We make lifting and moving gear and sell it to riggers and machine shops. Our customers now pull machines on passive skates with a forklift or winch, and they want a remote-controlled electric skate that carries one end of the machine and drives the whole load.

1. It carries 10 t and tows a 35 t machine over level concrete. Two of our passive skates carry the rest.
2. Its load face is level with those skates, 200 mm above the floor, and at least 280 mm across. Timber or rubber packing must not creep on it.
3. It steers under load, and turns on the spot under its 10 t without turning the machine.
4. The drive is 48 V and 3 kW in total. It runs at 5 to 8 m/min under full tow and covers 250 m on a charge. Our 48 V, 10 A charger refills it overnight.
5. One person works it from up to 30 m away. There is a stop on the skate as well as in the hand. Lost radio, lost power or any single fault in the stop circuit must still leave it stopped and held.
6. With loose or folding parts stowed, it is no more than 1,000 mm wide and 900 mm in the direction of travel. It weighs less than 300 kg and lifts on ordinary hooks.
7. Floors are sealed concrete with dust, swarf and cover strips. Apart from its wheels, nothing hangs lower than 10 mm, and it must not mark the floor.
8. We expect to sell 200 a year. Works cost should stay under €9,000, so we can't pay for tooling that only large numbers would repay.
9. We are a plate and machining shop. We can't line-bore a welded frame from end to end, and our lathes take nothing over 300 mm across.

**Design reasoning**

**Two hundred millimetres to the load**

Ten tonnes is 98.1 kN, or 24.5 kN on each of four rollers. A cover strip can lift one pair clear, so I size the load path for 49 kN on a roller. Towing 35 t at a rolling resistance of 3 to 5 % takes 10 to 17 kN.

Height rules the layout. I want large rollers, because they cross joints more easily. At 140 mm diameter they stand in open bays beside the deck, 60 mm below the load face. Steered bogies would need the deck to reach over them, with a slewing bearing above each pair, and with its underside at 150 mm only 10 mm is left there. So the skate steers like a tracked vehicle, by a difference in speed between its sides, and the frame turns under a load plate that stays with the machine.

That makes turning on the spot the hardest duty. The rollers stand 88 mm ahead of and behind the centre and are 140 mm wide, so they scrub at a mean arm of about 96 mm. At friction µ the resistance is µ × 98.1 × 0.096 = 9.4µ kN m. The drive gives 24 kN × 0.322 m = 7.7 kN m, enough for µ of about 0.7 after rolling resistance. A plain sliding ring under the plate would take 0.15 × 98.1 × 0.123 = 1.8 kN m of that, so I use a needle thrust bearing, 220 × 270 mm. Its mean pressure is 98,100/19,240 = 5.1 MPa. V-rings on both sides keep dust out.

The load plate is S355, 320 mm across and 28 mm thick, with 26 concentric grooves to grip packing. It is too large for our lathes, so it is milled from a flame-cut square. A 42CrMo4 pin in a bronze bush takes the towing force. At the 36 kN peak the bush sees 36,000/(40 × 24) = 38 MPa.

**A frame that needs no line boring**

A slab of 840 × 444 × 130 mm weighs 380 kg, and most of it would have to be milled away. A casting needs patterns and a foundry, and we work in plate. I build the frame from laser-cut S355: a 20 mm deck let 5 mm into two 12 mm long members, with two inner walls and two end plates, each 20 mm thick, bolted in. The deck bears on the inner walls, close to the thrust ring. The only large cut after welding is the ring's seat, milled from above.

Each inner wall carries one complete drive. Its seats for countershaft, idler, drive pinion and both axles are bored in one set-up, so welding can't disturb the gear centres. The end plates hold the axles' outer ends in blind sockets. Each plate has eight M10 bolts and two dowels, one of them in a slot. The left side is the right side turned half round, so no part of the drive is handed.

**Two drives between the rollers**

Motors inside the rollers would save the gears, but the roller core is only 124 mm across. A planetary gearbox rated at 310 N m is already 120 mm, and each roller needs 420 N m. Four geared motors would also strain the price. I use two, each driving both rollers of its side.

A geared motor with its brake is 128 + 132 + 46 = 306 mm long, and the inner walls stand 364 mm apart. Two in line don't fit, so they lie side by side and point opposite ways.

Each motor gives 1,500 W and 4.8 N m at 3,000 rpm. The reduction is 60 × 49/21 × 35/24 = 204, which turns the rollers at 14.7 rpm, or 6.5 m/min. With 0.86 efficiency a side gets 4.8 × 204 × 0.86 = 840 N m, or 12 kN at the tread. Two sides pull 24 kN rated and 36 kN for seconds. The bought gearbox sees 4.8 × 60 × 0.94 = 271 N m, and 406 at peak, against ratings of 310 and 460.

From the gearbox a 21-tooth pinion drives a 49-tooth gear through an idler. That gear's countershaft ends in a 24-tooth pinion between two 35-tooth roller gears, so both rollers turn the same way. If one roller takes all the peak torque, the tooth force is about 26 kN. The countershaft's larger bearing then carries 26 × 86/53 = 42 kN from the pinion alone, and at most 50 with the 49-tooth gear's share, against a static rating of 69 kN. All gears are 16MnCr5, hobbed and case-hardened. The roller gears are cut small, 107 mm over the tips, so that their sheet-steel case stays 12 mm inside the rollers' outline and a roller meets a step first.

The axles stand still and are 42CrMo4, 35 mm across. With 49 kN on a roller, the full tooth force and the pull at the tread together, bending reaches about 310 MPa, well within the 650 at which toughened bar thick enough for their 43 mm collars yields. Sealed spherical roller bearings accept the small misalignment of a welded frame and take the side force of steering. The roller cores are turned C45 with an 8 mm tread of hot-cast polyurethane, poured round the primed core and then turned. Grooves and knurling key it to the core.

**Battery and controls alongside**

The drives fill the space under the deck, so battery and electrics go in a stainless sheet box on one long side. Fixed rigidly to the frame, it would touch wherever the floor rises more than 35 mm over its 455 mm overhang. I hang it on two pivots and give it two castors, so it follows the floor and carries no payload. Its lid is 15 mm below the load face. Under a machine that overhangs the box, the castors may therefore rise only 13 mm.

The 48 V, 60 Ah pack feeds a two-channel driver through a 100 A fuse, an isolator and a contactor. The radio is a bought sealed set. Its stop relays and the box's stop button lie in both channels of a safety relay, which cuts the contactor, the driver's enable and the brakes. An interlock board links these units and fuses the 24 V. The brakes close by spring and hold 8 × 204 = 1,630 N m a side.

Each motor has a power cable and a signal cable. They lie loose on the belly cover and pass through two windows in the rear member, and their slack takes up the box's swing. The windows weaken that member, so it is 15 mm deeper below them.

**Putting it together**

The frame is welded, its seat milled, and then painted. The swivel goes in next. Each drive is built and greased on its wall at the bench, lowered into the upturned frame and bolted. Gear cases, axles, rollers and end plates follow, then the wired box, the motor plugs and the belly cover. To change a motor, the belly cover and that side's end plate, rollers and gear case come off, and the drive comes out whole. That is slow, but nothing needs setting afterwards.

**Check against the brief**

- Carry 10 t: axles and countershaft bearings hold by calculation; treads and roller bearings are still to be proved. The rear member's window corners are the weak spot. I estimate 270 MPa there, against a yield of 355, with all the load on the rear rollers while towing. To be tested.
- Tow 35 t: met in pull, 24 kN against 17. The treads need a friction of 17/98 = 0.17 for that, which is to be tested on a dusty floor. Climbing a cover strip takes more pull; how high an edge the 36 kN peak can manage is still to be worked out.
- Load face: met, 320 mm across against 280, and 200 mm high unloaded. How far the treads sink under load, and the packing's grip, are to be tested.
- Turning on the spot: to be tested. The torque is enough up to a friction of about 0.7; on a rougher floor the skate, as drawn, must be steered while rolling, which misses the brief. Either a turn has to fit into the motors' seconds of peak torque, which I have yet to work out, or the gears after the gearbox must reduce further; the speed leaves room for that down to 5 m/min.
- 48 V and 3 kW: met, 2 × 1,500 W from the 48 V pack. Speed: met, 6.5 m/min against 5 to 8.
- Range: met, 60 Ah/72 A = 0.83 h, or about 320 m at full rated pull, against 250; the 17 kN tow draws less. Charging at 10 A takes 6 h: met.
- Control from 30 m: to be tested. The aerial is on the box's far face, so range is shorter towards the frame.
- Stopping and holding: provided for by two channels and spring brakes; the single-fault case is to be tested. The brakes have no hand release, so a dead skate is freed by jacking up the load.
- Size: met, 890 × 793 mm with the handles hanging, against 1,000 × 900.
- Mass: estimated at about 270 kg, to be weighed. Hook lifting: four folding handles take ordinary hooks. If only two carry, with upright slings, they reach 187 MPa. S235 breaks at 360 MPa, only 1.9 times that stress, where lifting gear wants four. So the handles are 42CrMo4, bent and then toughened to 1,000 MPa, which gives 5.3. If a hook slips to one side at the full 300 kg, one leg pulls with 1,470 N and prises at its saddle's mouth with 1,470 × 66.5/36.5 = 2,680 N. I count only 20 mm of the saddle's length there. The cheek across the slot takes about a third of the force and bends at 920 × 14.5/132 = 101 MPa. In S235 that would leave 3.5, so the saddles are S355, which breaks at 470 MPa and gives 4.6. Their 3 mm welds see 45 MPa along the plate and 19 away from it, or √3 × √(45² + 19²) = 85 MPa in all, which gives 5.5. They are laid in short runs, so that the handles inside don't soften. Slings that lean inwards also bend the handles' legs over the end plates; that sum is missing and must be done before release. A proof load is to be tested.
- Clearance: 12 mm at the gear cases and inner walls on new, unloaded treads. That leaves 2 mm for squash and wear, to be tested under load. Floor marking: to be tested.
- Cost: not costed. Two drives instead of four, laser-cut plate, unhanded drive parts and bought gearboxes serve it. Bought units, shop hours, the treads' mould and the splines' broaches have to be added up against the €9,000.

design.py (build123d, millimetres) builds the pieces and their assembly, and ends with product, the parts list, where each made piece names the folder of its shop programs. Its other words: bodies: what moves as one, the first standing still; joins: how the copies of a body hold; joints: a tree, each at 0 in the pose drawn; stops: copies that meet at the end of a range; loops: pins that close a linkage; couples: gears, screws, belts and cables; rolls: how it runs on the floor; cables: drawn only; order: each copy with the way it comes from, and how far; show: about six seconds of the product at work; along: threaded on before the wire is fixed; bends: pressed aside as the other moves; carries: the load of its use; yearly: how many are made in a year; spec: the ratings, loads, sizes and flows of such a product; drives: what moves each axis; tools: tool points with their payload. Part 1 of 3:

FILE: design.py
"""Remote-controlled electric machinery skate: 10 t on the swivel plate, 35 t towed.

x runs along the rollers, y is the way of travel (battery box at +y), z is up from the floor.
Sizes at +x hold for the right side; the left side is the same, turned half round.
"""
from collections import namedtuple
from functools import cache
from math import acos, atan2, cos, degrees, hypot, pi, radians, sin, sqrt, tan

from build123d import *


# ---------------------------------------------------------------- frame
FRAME_W, FRAME_L, FRAME_TOP = 840, 444, 155
MEMBER_T, MEMBER_H = 12, 120
WALL_T, WALL_H = 20, 130
DECK_W, DECK_L, DECK_TOP = 496, 436, 170
DECK_T = 20  # the deck is let into the members
BAY_Y = FRAME_L / 2 - MEMBER_T
END_X = FRAME_W / 2 - WALL_T
MEMBER_Z, WALL_Z, DECK_Z = FRAME_TOP - MEMBER_H, FRAME_TOP - WALL_H, DECK_TOP - DECK_T
END_PLAY, LEAD_IN = 0.5, 0.5
CORNER_R, SHEET_BREAK = 1, 0.3  # corners of plates and cut edges of sheet that a hand meets
BAR_X, BAR_Y = 20, 30
BAR_BACK, WALL_Y = END_X - BAR_X, BAY_Y - END_PLAY
BOLT_Y, BOLT_ZS = BAY_Y - BAR_Y / 2, (49, 73, 117, 141)
DOWEL_D, DOWEL_SLOT, DOWEL_Z = 10, 12, MEMBER_Z + MEMBER_H / 2  # one dowel of each end plate stands in a slot
BOLT_SINK_D, BOLT_SINK = 18, 11
EDGE_HOLE_YS, EDGE_THREAD = (-171, 0, 171), 16
PLAIN_HOLE_D, PLAIN_HOLE_Z = 62, 89
INNER_X, BRACKET_X, BRACKET_YS, BRACKET_TOP = 182, 126, (-80, 206), 148
WALL_FACE, BRACKET_FACE = INNER_X + WALL_T, BRACKET_X + WALL_T
HEAD_BAR_L, HEAD_SCREW_Y, WELD_RELIEF = 250, 110, 6
CABLE_WINDOW, CABLE_WINDOW_R = (66, 32), 10
HAUNCH, HAUNCH_W, HAUNCH_ROOT, HAUNCH_R = 15, 200, 360, 200  # the rear member is deeper under its cable windows
LUG_X, LUG_T, LUG_ROOT, LUG_TIP, LUG_REACH = 311, 10, 80, 30, 22
CLEARANCE = {2: 2.4, 3: 3.4, 4: 4.5, 6: 6.6, 8: 9, 10: 11, 12: 13.5}
PITCH = {2: 0.4, 3: 0.5, 4: 0.7, 6: 1, 8: 1.25, 10: 1.5, 12: 1.75}

# ---------------------------------------------------------------- lifting handles
HANDLE_ROD, HANDLE_W, HANDLE_R, HANDLE_GAP, HANDLE_Z = 14, 134, 28, 1, 138
HANDLE_H = 90
SADDLE_D, SADDLE_L, SADDLE_FLAT, SADDLE_SLOT = 28, 74, 11, HANDLE_ROD + 0.5
HANDLE_X = FRAME_W / 2 + SADDLE_SLOT / 2

# ---------------------------------------------------------------- rollers
ROLLER_D, ROLLER_L, ROLLER_X, AXLE_Y = 140, 140, 252, 88
AXLE_Z = ROLLER_D / 2
TREAD_T, TREAD_SLOPE, TREAD_R = 8, 1, 3
CORE_D, CORE_NOSE, KNURL = ROLLER_D - 2 * TREAD_T, 7, 0.3
CORE_GROOVE_W, CORE_GROOVE, CORE_GROOVE_ZS = 6, 1.5, range(20, ROLLER_L, 25)  # they key the tread on
# Each roller turns on a standing axle, in two sealed, self-aligning bearings that need no setting.
AXLE_BEARING = (35, 72, 28)  # BS2-2207-2RS: bore, outside, width
BEARING_GRIP, K5_GRIP, SLIDE_PLAY, SPACER_PLAY = 0.03, 0.012, 0.03, 0.2  # the ring that turns is tight, the other one slides
AXLE_D, AXLE_COLLAR_D, AXLE_COLLAR, AXLE_SOCKET, AXLE_FLOAT, CENTRE_HOLE = AXLE_BEARING[0] - SLIDE_PLAY, 43, 6, 15, 1, 4
AXLE_X = INNER_X + END_PLAY
AXLE_L, COLLAR_Z = END_X + AXLE_SOCKET - AXLE_FLOAT - AXLE_X, WALL_FACE - AXLE_X
ROLLER_SEAT_D, CORE_SEAT_Z = AXLE_BEARING[1] - BEARING_GRIP, ROLLER_L - AXLE_BEARING[2] - 2 * LEAD_IN
AXLE_BEARING_XS = (WALL_FACE + AXLE_COLLAR, ROLLER_X + CORE_SEAT_Z)
AXLE_SPACER_L = END_X - AXLE_FLOAT - AXLE_BEARING_XS[1] - AXLE_BEARING[2]
SHANK_D, SHANK_L, SHANK_GRIP, SHANK_BORE = 60, 80, 0.05, 38  # the gear's shank in the core: the press alone carries twice the peak torque
ROLLER_KEY, KEY_H, KEY_SEAT, KEY_ROOF = (18, 70), 11, 7, 4.4  # DIN 6885 A: width and length, height, depth in shaft and hub

# ---------------------------------------------------------------- gearing: 60 x 49/21 x 35/24 = 204 : 1, 6.5 m/min at the motor's rated speed
Teeth = namedtuple("Teeth", "count module shift topping angle backlash", defaults=(0, 0, 20, 0.2))
DRIVE_TEETH, IDLER_TEETH, TRANSFER_TEETH = (Teeth(count, 2.5) for count in (21, 25, 49))
PINION_TEETH, ROLLER_TEETH = Teeth(24, 3, 0.75), Teeth(35, 3, -0.5, topping=1)  # the roller gears are kept small to clear the floor
OUTPUT_SPLINE = Teeth(24, 1.25, 0.25, 1.4, 30, 0.04)  # DIN 5480 32 x 1.25
SHAFT_SPLINE = Teeth(46, 1, backlash=0.04)  # full-depth involute spline
GEARBOX_RATIO, MOTOR_NM, MOTOR_RPM, EFFICIENCY = 60, 4.8, 3000, 0.94 * 0.97**3  # gearbox and three meshes
RATIO = GEARBOX_RATIO * TRANSFER_TEETH.count / DRIVE_TEETH.count * ROLLER_TEETH.count / PINION_TEETH.count
centres = lambda a, b: a.module * ((a.count + b.count) / 2 + a.shift + b.shift)
SHAFT_Z, MOTOR_Y = AXLE_Z + sqrt(centres(PINION_TEETH, ROLLER_TEETH) ** 2 - AXLE_Y**2), 142
IDLER_REACH = centres(TRANSFER_TEETH, IDLER_TEETH)
IDLER_Y = (MOTOR_Y**2 + IDLER_REACH**2 - centres(DRIVE_TEETH, IDLER_TEETH) ** 2) / (2 * MOTOR_Y)
IDLER_Z = SHAFT_Z + sqrt(IDLER_REACH**2 - IDLER_Y**2)
GEAR_GAP, GEAR_W, TRANSFER_W, SPLINE_LEAD_IN, HUB_R = 1, 40, 32, 1.5, 1
GEAR_X, TRANSFER_X = WALL_FACE + GEAR_GAP, BRACKET_FACE + GEAR_GAP
GEAR_HUB_D, GEAR_RELIEF_D, GEAR_RELIEF = 80, 63, 1.5  # the roller gear's hub, and the room behind its bearing
GEAR_SEAT, SHANK_Z = AXLE_BEARING_XS[0] + AXLE_BEARING[2] - GEAR_X, ROLLER_X - CORE_NOSE - GEAR_X
ROLLER_KEY_Z = SHANK_Z + SHANK_L / 2
# The countershaft's bearings are rated 69 and 36 kN static; they take at most 50 and 24 kN when the peak torque goes to one roller.
WALL_BEARING, BRACKET_BEARING = (50, 90, 20), (30, 62, 16)  # NJ210 and NJ206, their inner ribs toward the transfer gear
BEARING_RIB = 3  # height and width of an inner ring's rib
WALL_LIP_D, BRACKET_LIP_D, WALL_LIP, BEARING_FLOAT, SHAFT_SPACER_D, SHAFT_SPACER_T = 85, 55, 2, 0.3, 51, 5
SPACER_RECESS_D, SPACER_RECESS = 54, 3  # the shaft spacer is let into the transfer gear
SHAFT_SPACER_X = TRANSFER_X + SPACER_RECESS - SHAFT_SPACER_T
WALL_BEARING_X, BRACKET_BEARING_X = WALL_FACE - WALL_LIP - WALL_BEARING[2], SHAFT_SPACER_X - BRACKET_BEARING[2]
BRACKET_SEAT = BRACKET_FACE - BRACKET_BEARING_X + BEARING_FLOAT
TRANSFER_HUB_D, TRANSFER_L = 62, WALL_BEARING_X - TRANSFER_X
WASHER_D, WASHER_T, END_THREAD, END_PULL = 40, 6, 24, 0.5
SPLINE_L, NECK_D, NECK_R, COLLAR_D = 16, 43, 2, 58  # the hob runs out over the neck
SHAFT_X = BRACKET_BEARING_X + END_PULL
SPLINE_Z, JOURNAL_Z, SHOULDER_Z, PINION_Z = (x - SHAFT_X for x in (TRANSFER_X + SPACER_RECESS + END_PULL, WALL_BEARING_X, WALL_FACE - WALL_LIP, GEAR_X))
SHAFT_JOURNALS = [(BRACKET_BEARING[0] + K5_GRIP, 0, SPLINE_Z), (WALL_BEARING[0] + K5_GRIP, JOURNAL_Z, SHOULDER_Z)]
IDLER_BEARING, IDLER_WASHER, IDLER_PIN_L, IDLER_PIN_SEAT, NEEDLE_GRIP = (20, 37, 30), (20, 35, 2.75), 60, 12, 0.02  # NA6904 between two WS 81104
NEEDLE_CUP, NEEDLE_SEAT, CUP_GRIP = (40, 47, 16), 17, 0.04  # HK4016, which carries the drive pinion's outer end
DRIVE_JOURNAL_D, DRIVE_L = NEEDLE_CUP[0] - SLIDE_PLAY, INNER_X + NEEDLE_SEAT - END_PLAY - TRANSFER_X
PILLAR_D, PILLAR_SPIGOT_D, PILLAR_SPIGOT, PILLAR_SEAT, PILLAR_BORE = 20, 16, 3.5, 4, 10.5
PILLARS, PILLAR_L = [(-62, 134), (-60, 34), (66, 34), (194, 136)], INNER_X - BRACKET_FACE
GEARBOX_D, GEARBOX_L, GEARBOX_PCD, SPIGOT_D, SPIGOT_L = 120, 128, 108, 90, 4
SPIGOT_SEAT, OUTPUT_HOLE_D, GEARBOX_SINK_D, GEARBOX_SINK = 5, 50, 14, 9
MOTOR_FRAME, MOTOR_L, MOTOR_PCD, BRAKE_D, BRAKE_L = 110, 132, 130, 90, 46
TERMINAL_R, TERMINAL_XS = 72, (14, 76)  # back and ends of a motor's terminal box
MOTOR_PLUGS = {"signal": (26, 16, 24), "power": (56, 26, 30)}  # place along x, diameter, length
POWER_XS, SIGNAL_XS = (53, 20), (-34, -62)  # where the cables of the left and the right motor cross to the box

# ---------------------------------------------------------------- covers
# The final drive's case follows the rollers' outline 12 mm inside it, so a roller meets a step or a ramp first.
COVER_T, COVER_R, COVER_TOP, SHIELD_X, SHIELD_GAP = 3, 58, DECK_Z - END_PLAY, ROLLER_X - CORE_NOSE, 1
COVER_TAB_Y, COVER_TAB_Z, COVER_SCREW_Y, COVER_SCREW_ZS, GUN_HOLE = 178, 60, 168, (71, 137), 14
WALL_NIPPLE, SHIELD_NIPPLE = (165, 104), (0, 131)
BELLY_T, BELLY_Z, BELLY_SCREW_YS, BELLY_THREAD = 2, 17, (-30, 90, 170), 14
KEEL_Z, BELLY_TOP, BELLY_W = AXLE_Z - COVER_R, BELLY_Z + BELLY_T, 2 * (INNER_X - END_PLAY)
BELLY_Y = WALL_Y - (MEMBER_Z - BELLY_Z)  # from here the belly rises at 45 degrees to the members
BELLY_LINE = [(side * y, z) for side in (-1, 1) for y, z in [(BAY_Y - 1, MEMBER_Z + 1), (BELLY_Y - END_PLAY, BELLY_Z + BELLY_T / 2)][::-side]]
BELLY_SCREWS = [(side * (BRACKET_X + WALL_T / 2), side * y) for side in (1, -1) for y in BELLY_SCREW_YS]

# ---------------------------------------------------------------- swivel
PLATE_D, PLATE_T, LOAD_Z = 320, 28, 200
PLATE_Z = LOAD_Z - PLATE_T
GROOVES, GROOVE_R, GROOVE_PITCH, GROOVE_DEPTH = 26, 31, 5, 1.2
WINDOW, WINDOW_AT, WINDOW_ANGLE = (15, 32), 90, 139
WINDOW_R = 3.5
PIN_HEAD_D = 58
PIN_HEAD, PIN_SEAT_D, PIN_D, PIN_PLAY, PRESS, PIN_THREAD = 4, 50, 40, 0.16, 0.07, 28  # the bush closes by most of its press
# The thrust ring carries a load up to 135 off centre by itself. Beyond that the retainer holds the plate down, before the pin can bind.
THRUST, THRUST_SEAT, THRUST_PLAY = (220, 270, 7), 1, 0.6  # needle cage between two 1 mm washers
THRUST_POCKET = THRUST[2] - THRUST_SEAT - (PLATE_Z - DECK_TOP)
SEAL_SEATS, SEAL_GROOVE_W, SEAL_GROOVE, PIN_SEAL = (204, 280), 7.7, 6, (39, 2.5)  # V-rings inside and outside the thrust ring, O-ring on the pin
BUSH_D, BUSH_FLANGE_D, BUSH_FLANGE = 50, 62, 4
RETAINER_D, RETAINER_T, SWIVEL_LIFT = 56, 9, 0.3
GREASE_WAYS, GREASE_D, GREASE_THREAD = [(119, 71), (-119, -71)], 5, 10
PIN_Z = DECK_Z - BUSH_FLANGE - SWIVEL_LIFT

# ---------------------------------------------------------------- battery box
BOX_W, BOX_NEAR, BOX_FAR, BOX_Z, BOX_T = 800, 246, 543, 35, 2
BOX_FLOOR, NEAR_TOP, FAR_TOP = BOX_Z + BOX_T, 162, 149
LID_W, LID_T, LID_TOP, LID_CREASE, LID_FAR, LID_SLOPE = 806, 1.5, 185, 516, 552, 50
LID_SKIRT_Z, LID_SIDE, LID_RELIEF = 124, 16, 2
NOTCH_W, NOTCH_MOUTH, NOTCH, NOTCH_LIP = 198, 214, 12, LID_T
LID_SIDE_YS = (BOX_NEAR + 8, LID_CREASE - 6)
TRAY_LINE = [(BOX_NEAR + 1, NEAR_TOP), (BOX_NEAR + 1, BOX_Z + 1), (BOX_FAR - 1, BOX_Z + 1), (BOX_FAR - 1, FAR_TOP)]
LID_DROP = (LID_FAR - LID_CREASE) * tan(radians(LID_SLOPE))
LID_MID = LID_TOP - LID_T / 2
LID_LINE = [(BOX_NEAR + LID_T / 2, NEAR_TOP + 2), (BOX_NEAR + LID_T / 2, LID_MID), (LID_CREASE - LID_T / 2, LID_MID),
            (LID_FAR - LID_T / 2, LID_MID - LID_DROP), (LID_FAR - LID_T / 2, LID_SKIRT_Z)]
HINGE_XS, HINGE_L, HINGE_Y, HINGE_Z, HINGE_SCREWS, HINGE_SCREW_Z = (-307, -10, 307), 38, BOX_NEAR - 3.5, NEAR_TOP + 1, 22, 150
LID_OPEN = 80
CATCH_X, CATCH_ZS, KEEPER_Z = 293, (97, 111), 134
CATCH_PIVOT = (BOX_FAR + 15, 88)
# Under a load that overhangs the box, the lid has 15 mm of headroom: the castors may then rise 13 mm, or 3 degrees.
PIVOT_Y, PIVOT_Z, BOX_DROP, BOX_RISE = FRAME_L / 2 + 12, 110, -5.7, 7.8
BUFFER_D, BUFFER_H, BUFFERS = 25, 17, [(380, 52), (-380, 52)]  # the box hangs on these when the skate is lifted
ANGLE_X, ANGLE_LEGS, ANGLE_T = 336, (40, 20), 4
ANGLE_L = 60
ANGLE_HOLE = (0, BOX_NEAR - PIVOT_Y, 0)
SLEEVE_D, SLEEVE_COLLAR_D, SLEEVE_BORE, SLEEVE_PLAY = 12, 15, 8.2, 0.2
SLEEVE_JOURNAL, SLEEVE_L = LUG_T + 1, ANGLE_X - LUG_X + 0.5
WELL, CASTOR_H, CASTOR_WHEEL_D, CASTOR_TRAIL, CASTOR_HOLES = 110, 85, 63, 18, 48
WELL_X, WELL_Y = BOX_W / 2 - BOX_T - WELL, BOX_FAR - BOX_T - WELL
CASTOR_AT = WELL / 2 + BOX_T
RIVET_X, RIVET_YS, RIVET_HOLE = 378, (344, 414, 484), 4.1
# The gas springs have a lever of 45 on the shut lid: 4.7 N m against its 5.6, so it stays down until it is lifted.
STRUT_X, STRUT_FOOT, STRUT_HEAD, STRUT_STROKE = 383.8, (264, 123), (sum(RIVET_YS[:2]) / 2, 166), 60
STRUT_BRACKET_L, STRUT_PIN_D, STRUT_COLLAR_D, STRUT_COLLAR, STRUT_JOURNAL, STRUT_THREAD = 160, 8, 12, 6, 11.4, 9.5
CLIP_GROOVE_D, CLIP_GROOVE_W, CLIP_T, STRUT_PIN_L = 6, 0.75, 0.7, 20  # DIN 6799 6
ROPE_FOOT, ROPE_HEAD, ROPE_SAG, ROPE_EYE, ROPE_FERRULE = (370, 125), (RIVET_YS[1], STRUT_HEAD[1]), 50, 14, 3.2  # check ropes of the lid
STRUT_BRACKET_LINE = [(RIVET_X - 10, LID_TOP - LID_T - 1), (BOX_W / 2 - 6, LID_TOP - LID_T - 1), (BOX_W / 2 - 6, STRUT_HEAD[1] - 10)]

# ---------------------------------------------------------------- electrics in the box
BATTERY, BATTERY_AT, PAD_W, PAD_T, PAD_SQUEEZE = (400, 175, 135), (-50, 394), 40, 6, 2
BATTERY_Z = BOX_FLOOR + PAD_T - PAD_SQUEEZE
STRAP_XS, STRAP_W, STRAP_FOOT, STRAP_HOLE_Y = (-190, 90), 30, 26, 104
STRAP_LINE = [(s * y, z) for s in (-1, 1) for y, z in [(BATTERY[1] / 2 + 2 + STRAP_FOOT, BOX_FLOOR + 1), (BATTERY[1] / 2 + 2, BOX_FLOOR + 1),
                                                      (BATTERY[1] / 2 + 2, BATTERY_Z + BATTERY[2] + 1)][::-s]]
CHASSIS_T, CHASSIS_OUTLINE = 6, [(158, 254), (368, 254), (368, 426), (282, 426), (282, 534), (158, 534)]
CHASSIS_TOP, CHASSIS_STUDS = BOX_FLOOR + CHASSIS_T, [(170, 322), (354, 413), (268, 520), (170, 424)]
DRIVER_AT, CONTACTOR_AT, FUSE_AT, CONVERTER_AT, RECEIVER_AT = (298, 328), (192, 377), (230, 455), (212, 503), (-312, 281)
DRIVER_HOLES, CONTACTOR_HOLES = [(x, y) for x in (-55, 55) for y in (-64, 64)], [(0, -34), (0, 34)]
FUSE_HOLES, CONVERTER_HOLES, RECEIVER_HOLES = [(-44, 0), (44, 0)], [(-37, 17), (37, -17)], [(-47, 0), (47, 0)]
CHASSIS_TAPS = [(at[0] + x, at[1] + y) for at, holes in ((DRIVER_AT, DRIVER_HOLES), (CONTACTOR_AT, CONTACTOR_HOLES), (FUSE_AT, FUSE_HOLES),
                                                        (CONVERTER_AT, CONVERTER_HOLES)) for x, y in holes]
RELAY_AT, RELAY_HOLES, CHARGE_FUSE_AT, CHARGE_FUSE_HOLES = (-122, 290), [(-44, 0), (44, 0)], (-65, 507), [(-32, 0), (32, 0)]
BOARD_T, BOARD, BOARD_AT, BOARD_HOLES, BOARD_HOLE_D, POST_L = 1.6, (100, 106), (-312, 369), (90, 96), 3.2, 10
BOARD_PLUGS = {"supply": (34, 43), "stop": (20, 43), "right lamp": (6, 43), "reset": (-7, 43), "lamp switch": (-20, 43), "left lamp": (-33, 43),
               "contactor": (31, -43), "driver": (8, -43), "receiver": (-22, -43), "safety relay": (0, -8)}
PANEL_Z, GAUGE_CUT, BUTTON_X, LAMP_X = 118, (50, 25), 50, 95
STOP_AT, ISOLATOR_AT, SOCKET_AT, AERIAL_AT = (135, 70), (246, 112), (-160, 100), (-215, 100)
PANEL_THREAD, POWER_GLAND, SIGNAL_GLAND, PANEL_PLAY = 16, 20, 16, 0.4
GLAND_Z = 66
CLINCH_HOLE, POST_HOLE = {4: 5.4, 6: 8.7}, 4.2

# ---------------------------------------------------------------- transmitter, bought as a pair with the receiver
REMOTE_AT, CASE_WALL, FACE_Z, FACE_T = (37, 399), 3, 90, 3
LEDGE_Z, GUARD_TOP, GUARD_EDGE_R = FACE_Z - FACE_T - CASE_WALL, 158, 1.5
# Sections of its tub and guard: height, width, depth, corner radius.
TUB = [(0, 176, 134, 16), (LEDGE_Z, 191.5, 139.5, 22.5)]
GUARD_HEM = (76, 197.4, 145.4, 25.7)
GUARD = [(94, 198, 146, 26), (112, 203, 148, 29), (130, 220, 153, 36), (146, 241, 159, 45), (GUARD_TOP, 246, 160, 47)]
GUARD_INSIDE = [(FACE_Z - FACE_T, 191.5, 139.5, 22.5), (112, 197, 142, 26), (130, 204, 147, 26), (GUARD_TOP, 205, 152.5, 24)]
GUARD_SKIRT = [(GUARD_HEM[0], 192.4, 140.4, 22.7), (LEDGE_Z, 192, 140, 22.5)]
SILL_Z, GRIP_Z, POST_X, GRIP_WINDOW_R = 95, 147, 84, 10
SCOOP_Z, SCOOP_W, SCOOP_MOUTH, SCOOP_R = 119, 68, 124, 30
LEDGE_OPENING = (184, 132, 19)
FACE, FACE_SCREW_Y = (190.5, 138.5, 22), 60.5
STICK_X, STICK_Y, STICK_HOLE, STICK_PCD, STICK_SWING = 59, -3, 41, 47, 20
TOGGLE_X, TOGGLE_Y, TOGGLE_THREAD = 24.5, 36, 12
START_AT, REMOTE_STOP_AT, KNOB_AT, KNOB_SHAFT = (0, -11), (-32, -50), (32, -50), 6
LED_X, LED_Y, LED_D = 64.5, -54, 5
# The neck strap from the left grip to the right one: x, y, z, and how far the webbing is rolled.
WEBBING, WEBBING_PATH = (16, 1.5), [(-132, 366, 300, 70), (-135, 332, 255, 62), (-125, 291, 216, 52), (-98, 259, 199, 45), (-55, 246, 196, 40), (-10, 248, 196, 35),
                                    (37, 263, 196, 30), (92, 293, 199, 25), (133, 328, 214, 35), (160, 372, 250, 60), (176, 412, 300, 70)]
LOOP_BAND, LOOP_SPANS, LOOP_PLACES = 9, (16.5, 20.7), [(-70.3, 342.8, 30), (149.7, 425, 0)]  # width of the band; inside span, and x, y and turn of each loop
TETHER_D, TETHERS = 5, [[(-78.5, 338, 337.5), (-98, 356, 328), (-120, 372, 314), (-132, 365, 298)], [(161.5, 425, 337.5), (173, 428, 328), (178, 422, 313), (175.5, 411, 298)]]


# ================================================================ features and sketches that several pieces use
def disc(d, z0, z1, at=(0, 0), mode=Mode.ADD):
    """A cylinder along z, added to or cut from the piece that is being built."""
    with Locations((*at, (z0 + z1) / 2)):
        Cylinder(d / 2, abs(z1 - z0), mode=mode)


def bore(d, z0, z1, *places):
    for at in places or [(0, 0)]:
        disc(d, z0, z1, at, Mode.SUBTRACT)


def block(xs, ys, zs, mode=Mode.ADD):
    with Locations(tuple(sum(span) / 2 for span in (xs, ys, zs))):
        Box(*(abs(b - a) for a, b in (xs, ys, zs)), mode=mode)


def cross_hole(d, start, way, depth, mode=Mode.SUBTRACT):
    with Locations(Plane(origin=start, z_dir=way)):
        Cylinder(d / 2, depth, align=(Align.CENTER, Align.CENTER, Align.MIN), mode=mode)


def about(width, middle=0):
    return middle - width / 2, middle + width / 2


def square_of(side, middle=(0, 0)):
    """Four holes on a square or, with two sides, on a rectangle."""
    wide, deep = side if isinstance(side, tuple) else (side, side)
    return [(x, y) for x in about(wide, middle[0]) for y in about(deep, middle[1])]


def rims(part, d, *zs):
    """The round edges of diameter d at these heights."""
    return [e for e in part.edges().filter_by(GeomType.CIRCLE) if abs(2 * e.radius - d) < 1e-3 and any(abs(e.arc_center.Z - z) < 1e-3 for z in zs)]


def cut_edges(part, thickness):
    """Both edges of a bent sheet's cut rim, all the way round."""
    cut = [f for f in part.faces().filter_by(GeomType.PLANE) if 2 * f.area < thickness * f.outer_wire().length]
    edges = {e for f in cut for e in f.edges()}
    return [e for f in part.faces() if f not in cut for e in f.outer_wire().edges() if e in edges]


def outline(points, plane=Plane.XY, radius=0):
    with BuildSketch(plane) as sketch:
        Polygon(*points, align=None)
        if radius:
            fillet(sketch.vertices(), radius)
    return sketch.sketch


def rounded(width, depth, radius, z=0, at=(0, 0)):
    with BuildSketch(Plane.XY.offset(z)) as sketch:
        with Locations(at):
            RectangleRounded(width, depth, radius)
    return sketch.sketch


def hexagon(across, z=0):
    with BuildSketch(Plane.XY.offset(z)) as sketch:
        RegularPolygon(across / 2, 6, major_radius=False)
    return sketch.sketch


def folded(middle_line, thickness, plane):
    """Section of bent sheet along its middle line; the inner radius of each bend is one thickness."""
    with BuildSketch(plane) as sketch:
        with BuildLine():
            FilletPolyline(*middle_line, radius=1.5 * thickness)
        trace(line_width=thickness)
    return sketch.sketch


def keyseat(size, shaft_d, z):
    """Outline of a parallel key at the floor of its seat, on the +x side of a shaft along z."""
    with BuildSketch(Plane.YZ.offset(shaft_d / 2 - KEY_SEAT)) as sketch:
        with Locations((0, z)):
            SlotOverall(size[1], size[0], rotation=90)
    return sketch.sketch


def polar(r, angle):
    return r * cos(angle), r * sin(angle)


def tip_d(teeth):
    return teeth.module * (teeth.count + 2 + 2 * teeth.shift) - teeth.topping


def half_tooth(teeth, r):
    """The angle from the middle of a tooth to its involute flank at radius r."""
    pitch_r, slope = teeth.module * teeth.count / 2, radians(teeth.angle)
    involute = lambda radius: tan(angle := acos(pitch_r * cos(slope) / radius)) - angle
    return (teeth.module * (pi / 2 + 2 * teeth.shift * tan(slope)) - teeth.backlash) / (2 * pitch_r) + involute(pitch_r) - involute(r)


def gear_sketch(teeth, z):
    """Involute spur teeth, the first one on +x, with the root fillet that the rounded tip of the hob leaves."""
    module, slope, gap = teeth.module, radians(teeth.angle), pi / teeth.count
    pitch_r, tip_r, hob_r = module * teeth.count / 2, tip_d(teeth) / 2, module * {20: 0.2, 30: 0.08}[teeth.angle]
    sunk = (1.25 - teeth.shift) * module - hob_r
    land = (pi * module / 2 + teeth.backlash) / 2 - (1.25 * module - hob_r) * tan(slope) - hob_r / cos(slope)
    side = []
    for normal in (slope + (pi / 2 - slope) * share for share in (1, 0.7, 0.45, 0.28, 0.16, 0.07, 0)):
        x, y = sunk / tan(normal) + hob_r * cos(normal), pitch_r - sunk - hob_r * sin(normal)
        side.append((hypot(x, y), gap - atan2(x, y) - (land - sunk / tan(normal)) / pitch_r))
    (root_r, foot), form_r = side[0], side[-1][0]
    side += [(r, half_tooth(teeth, r)) for r in (form_r + (tip_r - form_r) * share for share in (0.1, 0.25, 0.45, 0.7, 1))]
    crest = side[-1][1]
    with BuildSketch(Plane.XY.offset(z)) as sketch:
        with BuildLine():
            for turn in (2 * gap * k for k in range(teeth.count)):
                for hand in (-1, 1):
                    Spline(*(polar(r, turn + hand * angle) for r, angle in side))
                RadiusArc(polar(tip_r, turn - crest), polar(tip_r, turn + crest), -tip_r)
                RadiusArc(polar(root_r, turn + foot), polar(root_r, turn + 2 * gap - foot), -root_r)
        make_face()
    return sketch.sketch


def spline_bore_d(spline):
    return tip_d(spline) - {20: 3.6, 30: 1.8}[spline.angle] * spline.module


def spline_broach(spline):
    """Outline of the broach that cuts a hub for this spline: the same flanks without play, and room over the tips."""
    inner_r, outer_r, exact = spline_bore_d(spline) / 2 - 0.1, tip_d(spline) / 2 + 0.15, spline._replace(backlash=0)
    flank = [(r, half_tooth(exact, r)) for r in (inner_r, (inner_r + outer_r) / 2, outer_r)]
    return [polar(r, 2 * pi * k / spline.count + hand * angle) for k in range(spline.count) for hand in (-1, 1) for r, angle in flank[::-hand]]


def splined_bore(part, spline, length):
    bore(spline_bore_d(spline), 0, length)
    chamfer(rims(part, spline_bore_d(spline), 0, length), SPLINE_LEAD_IN)
    extrude(outline(spline_broach(spline)), length, dir=(0, 0, 1), mode=Mode.SUBTRACT)


def seats(part, d, mouth, floor, *places):
    """Bores from the face at mouth down to floor, each with its lead-in."""
    bore(d, mouth, floor, *places)
    chamfer([e for e in rims(part, d, mouth) if any(hypot(e.arc_center.X - x, e.arc_center.Y - y) < 1e-3 for x, y in places or [(0, 0)])], LEAD_IN)


def cover_line(radius):
    """The final drive's case from one top edge to the other (y, z): upright, at 45 degrees and level, each at this radius from an axle."""
    corner = radius * tan(radians(22.5))
    half = [(AXLE_Y + radius, COVER_TOP), (AXLE_Y + radius, AXLE_Z - corner), (AXLE_Y + corner, AXLE_Z - radius)]
    return [(-y, z) for y, z in half] + half[::-1]


# ================================================================ frame (upright plates: own x is the frame's y, own y the height)
AXLES = [(-AXLE_Y, AXLE_Z), (AXLE_Y, AXLE_Z)]
SHAFT_AT, IDLER_AT, GEARBOX_AT = (0, SHAFT_Z), (IDLER_Y, IDLER_Z), (MOTOR_Y, SHAFT_Z)
GEARBOX_SCREWS = square_of(GEARBOX_PCD / sqrt(2), GEARBOX_AT)
END_BOLTS = [(y, z) for y in (-BOLT_Y, BOLT_Y) for z in BOLT_ZS]
END_DOWELS = [(-BOLT_Y, DOWEL_Z), (BOLT_Y, DOWEL_Z)]
WALL_BAR_ZS = BOLT_ZS[:3]  # a long key reaches these screws through the corner bars' holes
HEAD_SCREWS = [(y, DECK_Z - BAR_X / 2) for y in (-HEAD_SCREW_Y, HEAD_SCREW_Y)]
WALL_SCREWS = [(y, z) for y in (-BOLT_Y, BOLT_Y) for z in WALL_BAR_ZS] + HEAD_SCREWS
COVER_SCREWS = [(y, z) for y in (-COVER_SCREW_Y, COVER_SCREW_Y) for z in COVER_SCREW_ZS]
CABLE_WINDOWS = [(sum(xs) / 2, GLAND_Z) for xs in (POWER_XS, SIGNAL_XS)]
LUG_OUTLINE = [(0, -LUG_ROOT / 2), (LUG_REACH, -LUG_TIP / 2), (LUG_REACH, LUG_TIP / 2), (0, LUG_ROOT / 2)]
LUG_HOLE = (PIVOT_Y - FRAME_L / 2, 0)
KEEL_Y = cover_line(COVER_R)[3][0]
WALL_EDGE = [(KEEL_Y, KEEL_Z), (KEEL_Y + BELLY_Z - KEEL_Z, BELLY_Z), (BELLY_Y, BELLY_Z), (WALL_Y, MEMBER_Z), (WALL_Y, DECK_Z - WELD_RELIEF), (WALL_Y - WELD_RELIEF, DECK_Z)]
BRACKET_OUTLINE = [(BRACKET_YS[0], BELLY_TOP), (BRACKET_YS[1] - WALL_T, BELLY_TOP), (BRACKET_YS[1], BELLY_TOP + WALL_T), (BRACKET_YS[1], BRACKET_TOP), (BRACKET_YS[0], BRACKET_TOP)]


def make_deck():
    with BuildPart() as part:
        extrude(rounded(DECK_W, DECK_L, 2), DECK_T)
        bore(THRUST[1] + THRUST_PLAY, DECK_T - THRUST_SEAT, DECK_T)  # ring seat of the thrust bearing
        disc(THRUST[0] - THRUST_PLAY, 0, DECK_T)
        seats(part, BUSH_D, 0, DECK_T)
        bore(GREASE_D, 0, DECK_T, *GREASE_WAYS)
        bore(6, 0, GREASE_THREAD, *GREASE_WAYS)
    return part.part


def make_front_member():
    with BuildPart() as part:
        extrude(rounded(FRAME_W, MEMBER_H, CORNER_R, at=(0, MEMBER_Z + MEMBER_H / 2)), MEMBER_T)
        block(about(DECK_W + END_PLAY), (DECK_Z, FRAME_TOP), (0, MEMBER_T), Mode.SUBTRACT)  # locates the deck, and takes its weld
    return part.part


def make_rear_member():
    slope = [(HAUNCH_W / 2, MEMBER_Z - HAUNCH), (HAUNCH_ROOT / 2, MEMBER_Z)]
    with BuildPart() as part:
        add(make_front_member())
        extrude(outline(slope + [(-x, z) for x, z in slope[::-1]]), MEMBER_T)  # haunch
        fillet(part.edges().filter_by(Axis.Z).filter_by_position(Axis.X, *about(HAUNCH_ROOT + 1)), HAUNCH_R)
        for at in CABLE_WINDOWS:
            extrude(rounded(*CABLE_WINDOW, CABLE_WINDOW_R, at=at), MEMBER_T, mode=Mode.SUBTRACT)
    return part.part


def make_corner_bar():
    with BuildPart() as part:
        block(about(BAR_Y), (MEMBER_Z, FRAME_TOP), (0, BAR_X))
        bore(CLEARANCE[10], 0, BAR_X, *((0, z) for z in BOLT_ZS))
        bore(DOWEL_D, 0, BAR_X, (0, DOWEL_Z))
    return part.part


def make_wall_bar():  # an inner wall is screwed to two of these and to a head bar
    with BuildPart() as part:
        block(about(BAR_Y), (MEMBER_Z, DECK_Z), (0, BAR_X))
        bore(CLEARANCE[10], 0, BAR_X, *((0, z) for z in WALL_BAR_ZS))
    return part.part


def make_head_bar():
    with BuildPart() as part:
        block(about(HEAD_BAR_L), (DECK_Z - BAR_X, DECK_Z), (0, BAR_X))
        bore(CLEARANCE[10], 0, BAR_X, *HEAD_SCREWS)
    return part.part


def make_end_plate():  # its top faces the rollers
    with BuildPart() as part:
        extrude(rounded(2 * WALL_Y, WALL_H, CORNER_R, at=(0, WALL_Z + WALL_H / 2)), WALL_T)
        seats(part, AXLE_BEARING[0], WALL_T, WALL_T - AXLE_SOCKET, *AXLES)
        bore(PLAIN_HOLE_D, 0, WALL_T, (0, PLAIN_HOLE_Z))
        bore(CLEARANCE[10], 0, WALL_T, *END_BOLTS)
        bore(BOLT_SINK_D, 0, BOLT_SINK, *END_BOLTS)
        seats(part, DOWEL_D, WALL_T, 0, END_DOWELS[0])
        with BuildSketch():
            with Locations(END_DOWELS[1]):
                SlotOverall(DOWEL_SLOT, DOWEL_D)
        extrude(amount=WALL_T, mode=Mode.SUBTRACT)
        for y in EDGE_HOLE_YS:  # tapped M8, left empty
            cross_hole(8, (y, FRAME_TOP, WALL_T / 2), (0, -1, 0), EDGE_THREAD)
    return part.part


def make_inner_wall():
    """It carries one side's drive, which is built on it at the bench. The deck bears on its top edge, and its keel guards the gear case"""
    with BuildPart() as part:
        extrude(outline(WALL_EDGE + [(-y, z) for y, z in WALL_EDGE[::-1]]), WALL_T)
        bore(WALL_LIP_D, 0, WALL_T, SHAFT_AT)
        seats(part, WALL_BEARING[1], 0, WALL_T - WALL_LIP, SHAFT_AT)
        seats(part, IDLER_BEARING[0], 0, IDLER_PIN_SEAT, IDLER_AT)
        seats(part, NEEDLE_CUP[1] - CUP_GRIP, 0, NEEDLE_SEAT, GEARBOX_AT)
        seats(part, AXLE_BEARING[0], WALL_T, 0, *AXLES)
        with Locations(*((*at, WALL_T) for at in PILLARS)):
            CounterSinkHole(CLEARANCE[10] / 2, 1.12 * 10, counter_sink_angle=90)  # ISO 10642
        seats(part, PILLAR_SPIGOT_D, 0, PILLAR_SEAT, *PILLARS)
        bore(10, 0, WALL_T, *WALL_SCREWS)
        bore(6, 0, WALL_T, *COVER_SCREWS, WALL_NIPPLE)
    return part.part


def make_gearbox_bracket():  # it stands on four pillars on the inner wall
    with BuildPart() as part:
        extrude(outline(BRACKET_OUTLINE), WALL_T)
        bore(BRACKET_LIP_D, 0, WALL_T, SHAFT_AT)
        seats(part, BRACKET_BEARING[1], WALL_T, WALL_T - BRACKET_SEAT, SHAFT_AT)
        seats(part, IDLER_BEARING[0] + SLIDE_PLAY, WALL_T, WALL_T - IDLER_PIN_SEAT - END_PLAY, IDLER_AT)
        bore(OUTPUT_HOLE_D, 0, WALL_T, GEARBOX_AT)
        seats(part, SPIGOT_D, 0, SPIGOT_SEAT, GEARBOX_AT)
        bore(CLEARANCE[8], 0, WALL_T, *GEARBOX_SCREWS)
        bore(GEARBOX_SINK_D, WALL_T - GEARBOX_SINK, WALL_T, *GEARBOX_SCREWS)
        bore(10, 0, WALL_T, *PILLARS)
        seats(part, PILLAR_SPIGOT_D, WALL_T, WALL_T - PILLAR_SEAT, *PILLARS)
        for y in BELLY_SCREW_YS:
            cross_hole(6, (y, BELLY_TOP, WALL_T / 2), (0, 1, 0), BELLY_THREAD)
    return part.part


def make_pillar():
    with BuildPart() as part:
        disc(PILLAR_D, 0, PILLAR_L)
        disc(PILLAR_SPIGOT_D - SLIDE_PLAY, -PILLAR_SPIGOT, PILLAR_L + PILLAR_SPIGOT)
        chamfer(rims(part, PILLAR_SPIGOT_D - SLIDE_PLAY, -PILLAR_SPIGOT, PILLAR_L + PILLAR_SPIGOT), LEAD_IN)
        bore(PILLAR_BORE, -PILLAR_SPIGOT, PILLAR_L + PILLAR_SPIGOT)
    return part.part


def make_box_lug():
    with BuildPart() as part:
        extrude(outline(LUG_OUTLINE), LUG_T)
        bore(SLEEVE_D, 0, LUG_T, LUG_HOLE)
    return part.part


def make_saddle():
    """Round bar along x with a flat on top, which is welded to the end plate; the handle turns in its slot."""
    with BuildPart() as part:
        cross_hole(SADDLE_D, (-SADDLE_L / 2, 0, 0), (1, 0, 0), SADDLE_L, Mode.ADD)
        split(bisect_by=Plane.XY.offset(SADDLE_FLAT), keep=Keep.BOTTOM)
        block(about(SADDLE_L), about(SADDLE_SLOT), (SADDLE_FLAT - SADDLE_SLOT, SADDLE_FLAT), Mode.SUBTRACT)
    return part.part


def make_handle():
    """A loop of round bar; its ends meet inside the saddle."""
    half = HANDLE_W / 2
    with BuildPart() as part:
        with BuildLine():
            FilletPolyline((HANDLE_GAP / 2, 0), (half, 0), (half, -HANDLE_H), (-half, -HANDLE_H), (-half, 0), (-HANDLE_GAP / 2, 0), radius=HANDLE_R)
        with BuildSketch(Plane.YZ.offset(HANDLE_GAP / 2)):
            Circle(HANDLE_ROD / 2)
        sweep()
    return part.part


COVER_LINE = cover_line(COVER_R - COVER_T / 2)
COVER_END_Y, COVER_ROOT_X = COVER_LINE[-1][0], WALL_FACE + 3 * COVER_T
COVER_TAB_LINE = [(COVER_ROOT_X, COVER_END_Y), (WALL_FACE + COVER_T / 2, COVER_END_Y), (WALL_FACE + COVER_T / 2, COVER_TAB_Y)]
COVER_TAB_HOLES = [(CLEARANCE[6], COVER_SCREWS), (GUN_HOLE, [WALL_NIPPLE])]


def make_gear_cover():
    """A band round the pinion and the roller gears, from deck to deck, with a tab at each end"""
    with BuildPart() as part:
        extrude(folded(COVER_LINE, COVER_T, Plane.YZ.offset(WALL_FACE)), SHIELD_X - WALL_FACE, dir=(1, 0, 0))
        for side in (-1, 1):
            block((WALL_FACE, COVER_ROOT_X), about(2 * COVER_T, side * COVER_END_Y), (COVER_TAB_Z - COVER_T, COVER_TOP), Mode.SUBTRACT)
            tab = [(x, side * y) for x, y in COVER_TAB_LINE]
            extrude(folded(tab, COVER_T, Plane.XY.offset(COVER_TAB_Z)), COVER_TOP - COVER_TAB_Z, dir=(0, 0, 1))
        for d, places in COVER_TAB_HOLES:
            for y, z in places:
                cross_hole(d, (WALL_FACE, y, z), (1, 0, 0), COVER_T)
    return part.part


SHIELD_HOLE_D = tip_d(ROLLER_TEETH) + 2 * SHIELD_GAP


def make_gear_shield():
    """It is welded onto the band. The roller gears go in through its holes, and the cores' noses then shut them to a gap seal"""
    with BuildPart() as part:
        extrude(outline(cover_line(COVER_R)), COVER_T)
        bore(SHIELD_HOLE_D, 0, COVER_T, *AXLES)
        bore(6, 0, COVER_T, SHIELD_NIPPLE)
    return part.part


def make_belly_cover():  # it shuts the drives in from wall to wall and from member to member
    with BuildPart() as part:
        extrude(folded(BELLY_LINE, BELLY_T, Plane.YZ), BELLY_W / 2, both=True)
        chamfer(cut_edges(part, BELLY_T), SHEET_BREAK)
        bore(CLEARANCE[6], BELLY_Z, BELLY_TOP, *BELLY_SCREWS)
    return part.part


# ================================================================ rollers and gearing (own z points outboard)
def core_grooves(mode):
    with BuildSketch(Plane.XZ) as grooves:
        with Locations(*((CORE_D / 2, z) for z in CORE_GROOVE_ZS)):
            Rectangle(2 * CORE_GROOVE, CORE_GROOVE_W)
    revolve(grooves.sketch, Axis.Z, mode=mode)


def make_roller_core():  # grooved and knurled under the tread
    with BuildPart() as part:
        disc(CORE_D, 0, ROLLER_L)
        disc(tip_d(ROLLER_TEETH), -CORE_NOSE, 0)
        core_grooves(Mode.SUBTRACT)
        seats(part, SHANK_D, -CORE_NOSE, ROLLER_L)
        seats(part, ROLLER_SEAT_D, ROLLER_L, CORE_SEAT_Z)
        block((0, SHANK_D / 2 + KEY_ROOF), about(ROLLER_KEY[0]), (-CORE_NOSE, CORE_SEAT_Z), Mode.SUBTRACT)
    return part.part


def make_tread():  # polyurethane of 93 Shore A, bonded to the primed core
    with BuildPart() as part:
        with BuildSketch(Plane.XZ) as section:
            Polygon((CORE_D / 2, 0), (ROLLER_D / 2, TREAD_SLOPE), (ROLLER_D / 2, ROLLER_L - TREAD_SLOPE), (CORE_D / 2, ROLLER_L), align=None)
            fillet(section.vertices().group_by(Axis.X)[-1], TREAD_R)
        revolve(axis=Axis.Z)
        core_grooves(Mode.ADD)
    return part.part


def make_axle():  # it stands in the inner wall, and carries its roller while the end plate is put on
    with BuildPart() as part:
        disc(AXLE_D, 0, AXLE_L)
        disc(AXLE_COLLAR_D, COLLAR_Z, COLLAR_Z + AXLE_COLLAR)
        chamfer(rims(part, AXLE_D, 0, AXLE_L), 2 * LEAD_IN)
        for z, way in ((0, 1), (AXLE_L, -1)):  # 60 degree centres for grinding
            revolve(outline([(0, z), (CENTRE_HOLE * tan(radians(30)), z), (0, z + way * CENTRE_HOLE)], Plane.XZ), Axis.Z, mode=Mode.SUBTRACT)
    return part.part


def make_axle_spacer():  # it passes the side thrust to the end plate
    with BuildPart() as part:
        disc(AXLE_COLLAR_D, 0, AXLE_SPACER_L)
        bore(AXLE_BEARING[0] + SPACER_PLAY, 0, AXLE_SPACER_L)
        chamfer(rims(part, AXLE_BEARING[0] + SPACER_PLAY, 0, AXLE_SPACER_L), LEAD_IN)
    return part.part


def make_shaft_spacer():  # it carries the shaft screw's pull from the bearing's small ring out to the gear's face beyond the spline
    with BuildPart() as part:
        disc(SHAFT_SPACER_D, 0, SHAFT_SPACER_T)
        bore(BRACKET_BEARING[0] + 2 * SPACER_PLAY, 0, SHAFT_SPACER_T)
        chamfer(rims(part, BRACKET_BEARING[0] + 2 * SPACER_PLAY, 0, SHAFT_SPACER_T), LEAD_IN)
    return part.part


def make_roller_gear():  # it holds the roller's inner bearing under its teeth; its shank is pressed and keyed into the core
    with BuildPart() as part:
        extrude(gear_sketch(ROLLER_TEETH, 0), GEAR_W)
        disc(GEAR_HUB_D, GEAR_W, SHANK_Z)
        fillet(rims(part, GEAR_HUB_D, GEAR_W), HUB_R)
        disc(SHANK_D + SHANK_GRIP, SHANK_Z, SHANK_Z + SHANK_L)
        chamfer(rims(part, SHANK_D + SHANK_GRIP, SHANK_Z + SHANK_L), 2 * LEAD_IN)
        bore(SHANK_BORE, 0, SHANK_Z + SHANK_L)
        bore(GEAR_RELIEF_D, 0, GEAR_SEAT + GEAR_RELIEF)
        seats(part, ROLLER_SEAT_D, 0, GEAR_SEAT)
        extrude(keyseat(ROLLER_KEY, SHANK_D, ROLLER_KEY_Z), KEY_H, mode=Mode.SUBTRACT)
    return part.part


def make_transfer_gear():  # own z points inboard
    with BuildPart() as part:
        extrude(gear_sketch(TRANSFER_TEETH, TRANSFER_L - TRANSFER_W), TRANSFER_W)
        disc(TRANSFER_HUB_D, 0, TRANSFER_L)
        bore(SPACER_RECESS_D, TRANSFER_L - SPACER_RECESS, TRANSFER_L)
        fillet(rims(part, SPACER_RECESS_D, TRANSFER_L - SPACER_RECESS), HUB_R)
        splined_bore(part, SHAFT_SPLINE, TRANSFER_L - SPACER_RECESS)
    return part.part


IDLER_BORE = IDLER_BEARING[1] - NEEDLE_GRIP


def make_idler_gear():
    with BuildPart() as part:
        extrude(gear_sketch(IDLER_TEETH, 0), TRANSFER_W)
        bore(IDLER_BORE, 0, TRANSFER_W)
        chamfer(rims(part, IDLER_BORE, 0, TRANSFER_W), LEAD_IN)
    return part.part


def make_drive_pinion():  # own z points inboard; it slides onto the gearbox's spline, and its journal runs in the wall
    with BuildPart() as part:
        extrude(gear_sketch(DRIVE_TEETH, DRIVE_L - TRANSFER_W), TRANSFER_W)
        disc(DRIVE_JOURNAL_D, 0, DRIVE_L)
        chamfer(rims(part, DRIVE_JOURNAL_D, 0), LEAD_IN)
        fillet(rims(part, DRIVE_JOURNAL_D, DRIVE_L - TRANSFER_W), HUB_R)
        splined_bore(part, OUTPUT_SPLINE, DRIVE_L)
    return part.part


def make_countershaft():  # the pinion is cut on its outer end
    with BuildPart() as part:
        disc(NECK_D, SPLINE_Z, JOURNAL_Z)
        for d, start, end in SHAFT_JOURNALS:
            disc(d, start, end)
            chamfer(rims(part, d, start), LEAD_IN)
        fillet(rims(part, NECK_D, JOURNAL_Z), NECK_R)
        disc(COLLAR_D, SHOULDER_Z, PINION_Z)
        extrude(gear_sketch(SHAFT_SPLINE, SPLINE_Z), SPLINE_L)
        extrude(gear_sketch(PINION_TEETH, PINION_Z), GEAR_W)
        fillet(rims(part, COLLAR_D, PINION_Z), HUB_R)
        bore(8, 0, END_THREAD)
    return part.part


def sunk_washer(d, thickness, screw):
    with BuildPart() as part:
        disc(d, 0, thickness)
        with Locations((0, 0, thickness)):
            CounterSinkHole(CLEARANCE[screw] / 2, 1.12 * screw, counter_sink_angle=90)  # ISO 10642
        chamfer(rims(part, d, thickness), LEAD_IN)
    return part.part


def make_end_washer():
    return sunk_washer(WASHER_D, WASHER_T, 8)


# ================================================================ swivel
GROOVE_RADII = [GROOVE_R + k * GROOVE_PITCH for k in range(GROOVES)]

def make_load_plate():
    with BuildPart() as part:
        disc(PLATE_D, 0, PLATE_T)
        chamfer(rims(part, PLATE_D, 0, PLATE_T), 2 * LEAD_IN)
        with BuildSketch(Plane.XZ):
            with Locations(*((r, PLATE_T) for r in GROOVE_RADII)):
                RegularPolygon(GROOVE_DEPTH, 4)
            with Locations(*(((d + SEAL_GROOVE_W) / 2, 0) for d in SEAL_SEATS)):
                Rectangle(SEAL_GROOVE_W, 2 * SEAL_GROOVE)
            with Locations((sum(THRUST[:2]) / 4, 0)):
                Rectangle((THRUST[1] - THRUST[0]) / 2 + THRUST_PLAY, 2 * THRUST_POCKET)
        revolve(axis=Axis.Z, mode=Mode.SUBTRACT)
        bore(PIN_SEAT_D, 0, PLATE_T)
        bore(PIN_HEAD_D + SPACER_PLAY, PLATE_T - PIN_HEAD, PLATE_T)
        for side in (-1, 1):  # two windows, right through
            extrude(rounded(*WINDOW, WINDOW_R, at=(side * WINDOW_AT, 0)), PLATE_T, mode=Mode.SUBTRACT)
    return part.part


PIN_STEPS = [(PIN_D - PIN_PLAY, PLATE_Z - PIN_Z), (PIN_SEAT_D + PRESS, LOAD_Z - PIN_HEAD - PIN_Z), (PIN_HEAD_D, LOAD_Z - PIN_Z)]


def make_swivel_pin():  # its head is the plain centre of the load face
    with BuildPart() as part:
        start = 0
        for d, end in PIN_STEPS:
            disc(d, start, end)
            chamfer(rims(part, d, start), LEAD_IN)
            start = end
        bore(12, 0, PIN_THREAD)
    return part.part


def make_swivel_bush():  # own z points down; the retainer bears on its flange, under the deck
    with BuildPart() as part:
        disc(BUSH_D + PRESS, 0, DECK_T)
        disc(BUSH_FLANGE_D, DECK_T, DECK_T + BUSH_FLANGE)
        chamfer(rims(part, BUSH_D + PRESS, 0), LEAD_IN)
        seats(part, PIN_D, 0, DECK_T + BUSH_FLANGE)
    return part.part


def make_retainer():
    return sunk_washer(RETAINER_D, RETAINER_T, 12)


# ================================================================ battery box (tray and lid keep the frame's axes)
STRAP_STUDS = [(x, BATTERY_AT[1] + y) for x in STRAP_XS for y in (-STRAP_HOLE_Y, STRAP_HOLE_Y)]
RECEIVER_STUDS = [(RECEIVER_AT[0] + x, RECEIVER_AT[1] + y) for x, y in RECEIVER_HOLES]
SMALL_STUDS = [(at[0] + x, at[1] + y) for at, holes in ((RELAY_AT, RELAY_HOLES), (CHARGE_FUSE_AT, CHARGE_FUSE_HOLES)) for x, y in holes]
BOARD_POSTS = square_of(BOARD_HOLES, BOARD_AT)
HINGE_NUTS = [(x, HINGE_SCREW_Z) for middle in HINGE_XS for x in about(HINGE_SCREWS, middle)]
CATCH_NUTS = [(x, z) for x in (CATCH_X, -CATCH_X) for z in CATCH_ZS]
POWER_GLANDS, SIGNAL_GLANDS = [[(x, GLAND_Z) for x in xs] for xs in (POWER_XS, SIGNAL_XS)]
BUTTONS, LAMPS = [[(side * x, PANEL_Z) for side in (1, -1)] for x in (BUTTON_X, LAMP_X)]
FAR_FITTINGS = [*BUTTONS, *LAMPS, STOP_AT, SOCKET_AT, AERIAL_AT]
# Holes of the tray as (diameter, places)
FLOOR_HOLES = [(6, STRAP_STUDS + CHASSIS_STUDS), (4, RECEIVER_STUDS + SMALL_STUDS), (POST_HOLE, BOARD_POSTS)]
NEAR_HOLES = [(CLINCH_HOLE[4], HINGE_NUTS), (CLEARANCE[6], BUFFERS), (POWER_GLAND + PANEL_PLAY, POWER_GLANDS), (SIGNAL_GLAND + PANEL_PLAY, SIGNAL_GLANDS)]
FAR_HOLES = [(CLINCH_HOLE[4], CATCH_NUTS), (PANEL_THREAD + PANEL_PLAY, FAR_FITTINGS), (POWER_GLAND + PANEL_PLAY, [ISOLATOR_AT])]


def make_tray():
    with BuildPart() as part:
        extrude(folded(TRAY_LINE, BOX_T, Plane.YZ), BOX_W / 2, both=True)
        for side in (-1, 1):  # the castors swing in open corners
            block((side * (WELL_X + BOX_T), side * BOX_W), (WELL_Y + BOX_T, BOX_FAR), (0, CASTOR_H), Mode.SUBTRACT)
        chamfer(cut_edges(part, BOX_T), SHEET_BREAK)
        for d, places in FLOOR_HOLES:
            bore(d, BOX_Z, BOX_FLOOR, *places)
        for y, holes in ((BOX_NEAR, NEAR_HOLES), (BOX_FAR - BOX_T, FAR_HOLES)):
            for d, places in holes:
                for x, z in places:
                    cross_hole(d, (x, y, z), (0, 1, 0), BOX_T)
        block(about(GAUGE_CUT[0]), (BOX_FAR - BOX_T, BOX_FAR), about(GAUGE_CUT[1], PANEL_Z), Mode.SUBTRACT)
    return part.part


END_NEAR, END_FAR, END_TOP, END_CREASE = BOX_NEAR + BOX_T, BOX_FAR - BOX_T, LID_TOP - LID_T, LID_CREASE - 2
BOX_END_OUTLINE = [(END_NEAR + BOX_T, BOX_FLOOR), (WELL_Y + BOX_T, BOX_FLOOR), (WELL_Y + BOX_T, CASTOR_H), (END_FAR, CASTOR_H),
                   (END_FAR, END_TOP - (END_FAR - END_CREASE) * tan(radians(LID_SLOPE))), (END_CREASE, END_TOP),
                   (END_NEAR + BOX_T, END_TOP), (END_NEAR, END_TOP - BOX_T), (END_NEAR, BOX_FLOOR + BOX_T)]


def make_box_end():
    with BuildPart() as part:
        extrude(outline(BOX_END_OUTLINE), BOX_T)
        bore(CLEARANCE[4], 0, BOX_T, STRUT_FOOT, ROPE_FOOT)
    return part.part


WELL_LINE = [(WELL, CASTOR_H + BOX_T / 2), (BOX_T / 2, CASTOR_H + BOX_T / 2), (BOX_T / 2, BOX_FLOOR)]
WELL_RELIEF, WELL_NUTS = 3 * BOX_T, square_of(CASTOR_HOLES, (CASTOR_AT, CASTOR_AT))


def make_castor_well():
    """A roof and two walls, alike about the diagonal, so that one piece serves both corners"""
    with BuildPart() as part:
        for plane, way in ((Plane.XZ.offset(-WELL_RELIEF), (0, 1, 0)), (Plane.YZ.offset(WELL_RELIEF), (1, 0, 0))):
            extrude(folded(WELL_LINE, BOX_T, plane), WELL - WELL_RELIEF, dir=way)
        for xs, ys in (((0, BOX_T), (WELL - BOX_T, WELL)), ((WELL - BOX_T, WELL), (0, BOX_T))):  # room for the tray's bend
            block(xs, ys, (BOX_FLOOR, BOX_FLOOR + BOX_T), Mode.SUBTRACT)
        bore(CLINCH_HOLE[6], CASTOR_H, CASTOR_H + BOX_T, *WELL_NUTS)
    return part.part


def make_hinge_angle():
    with BuildPart() as part:
        block((0, ANGLE_LEGS[0]), (0, ANGLE_T), about(ANGLE_L))
        block((0, ANGLE_T), (0, ANGLE_LEGS[1]), about(ANGLE_L))
        cross_hole(CLEARANCE[8], ANGLE_HOLE, (1, 0, 0), ANGLE_T)
    return part.part


def make_pivot_sleeve():
    with BuildPart() as part:
        disc(SLEEVE_D - SLEEVE_PLAY, 0, SLEEVE_JOURNAL)
        disc(SLEEVE_COLLAR_D, SLEEVE_JOURNAL, SLEEVE_L)
        bore(SLEEVE_BORE, 0, SLEEVE_L)
        chamfer(rims(part, SLEEVE_D - SLEEVE_PLAY, 0), LEAD_IN)
    return part.part


LID_RIVETS = [(side * RIVET_X, y) for side in (1, -1) for y in RIVET_YS]
LID_SIDE_X, LID_ROOT_X = LID_W / 2 - LID_T / 2, LID_W / 2 - 3 * LID_T
LID_SIDE_LINE = [(LID_ROOT_X, LID_MID), (LID_SIDE_X, LID_MID), (LID_SIDE_X, LID_TOP - LID_SIDE)]
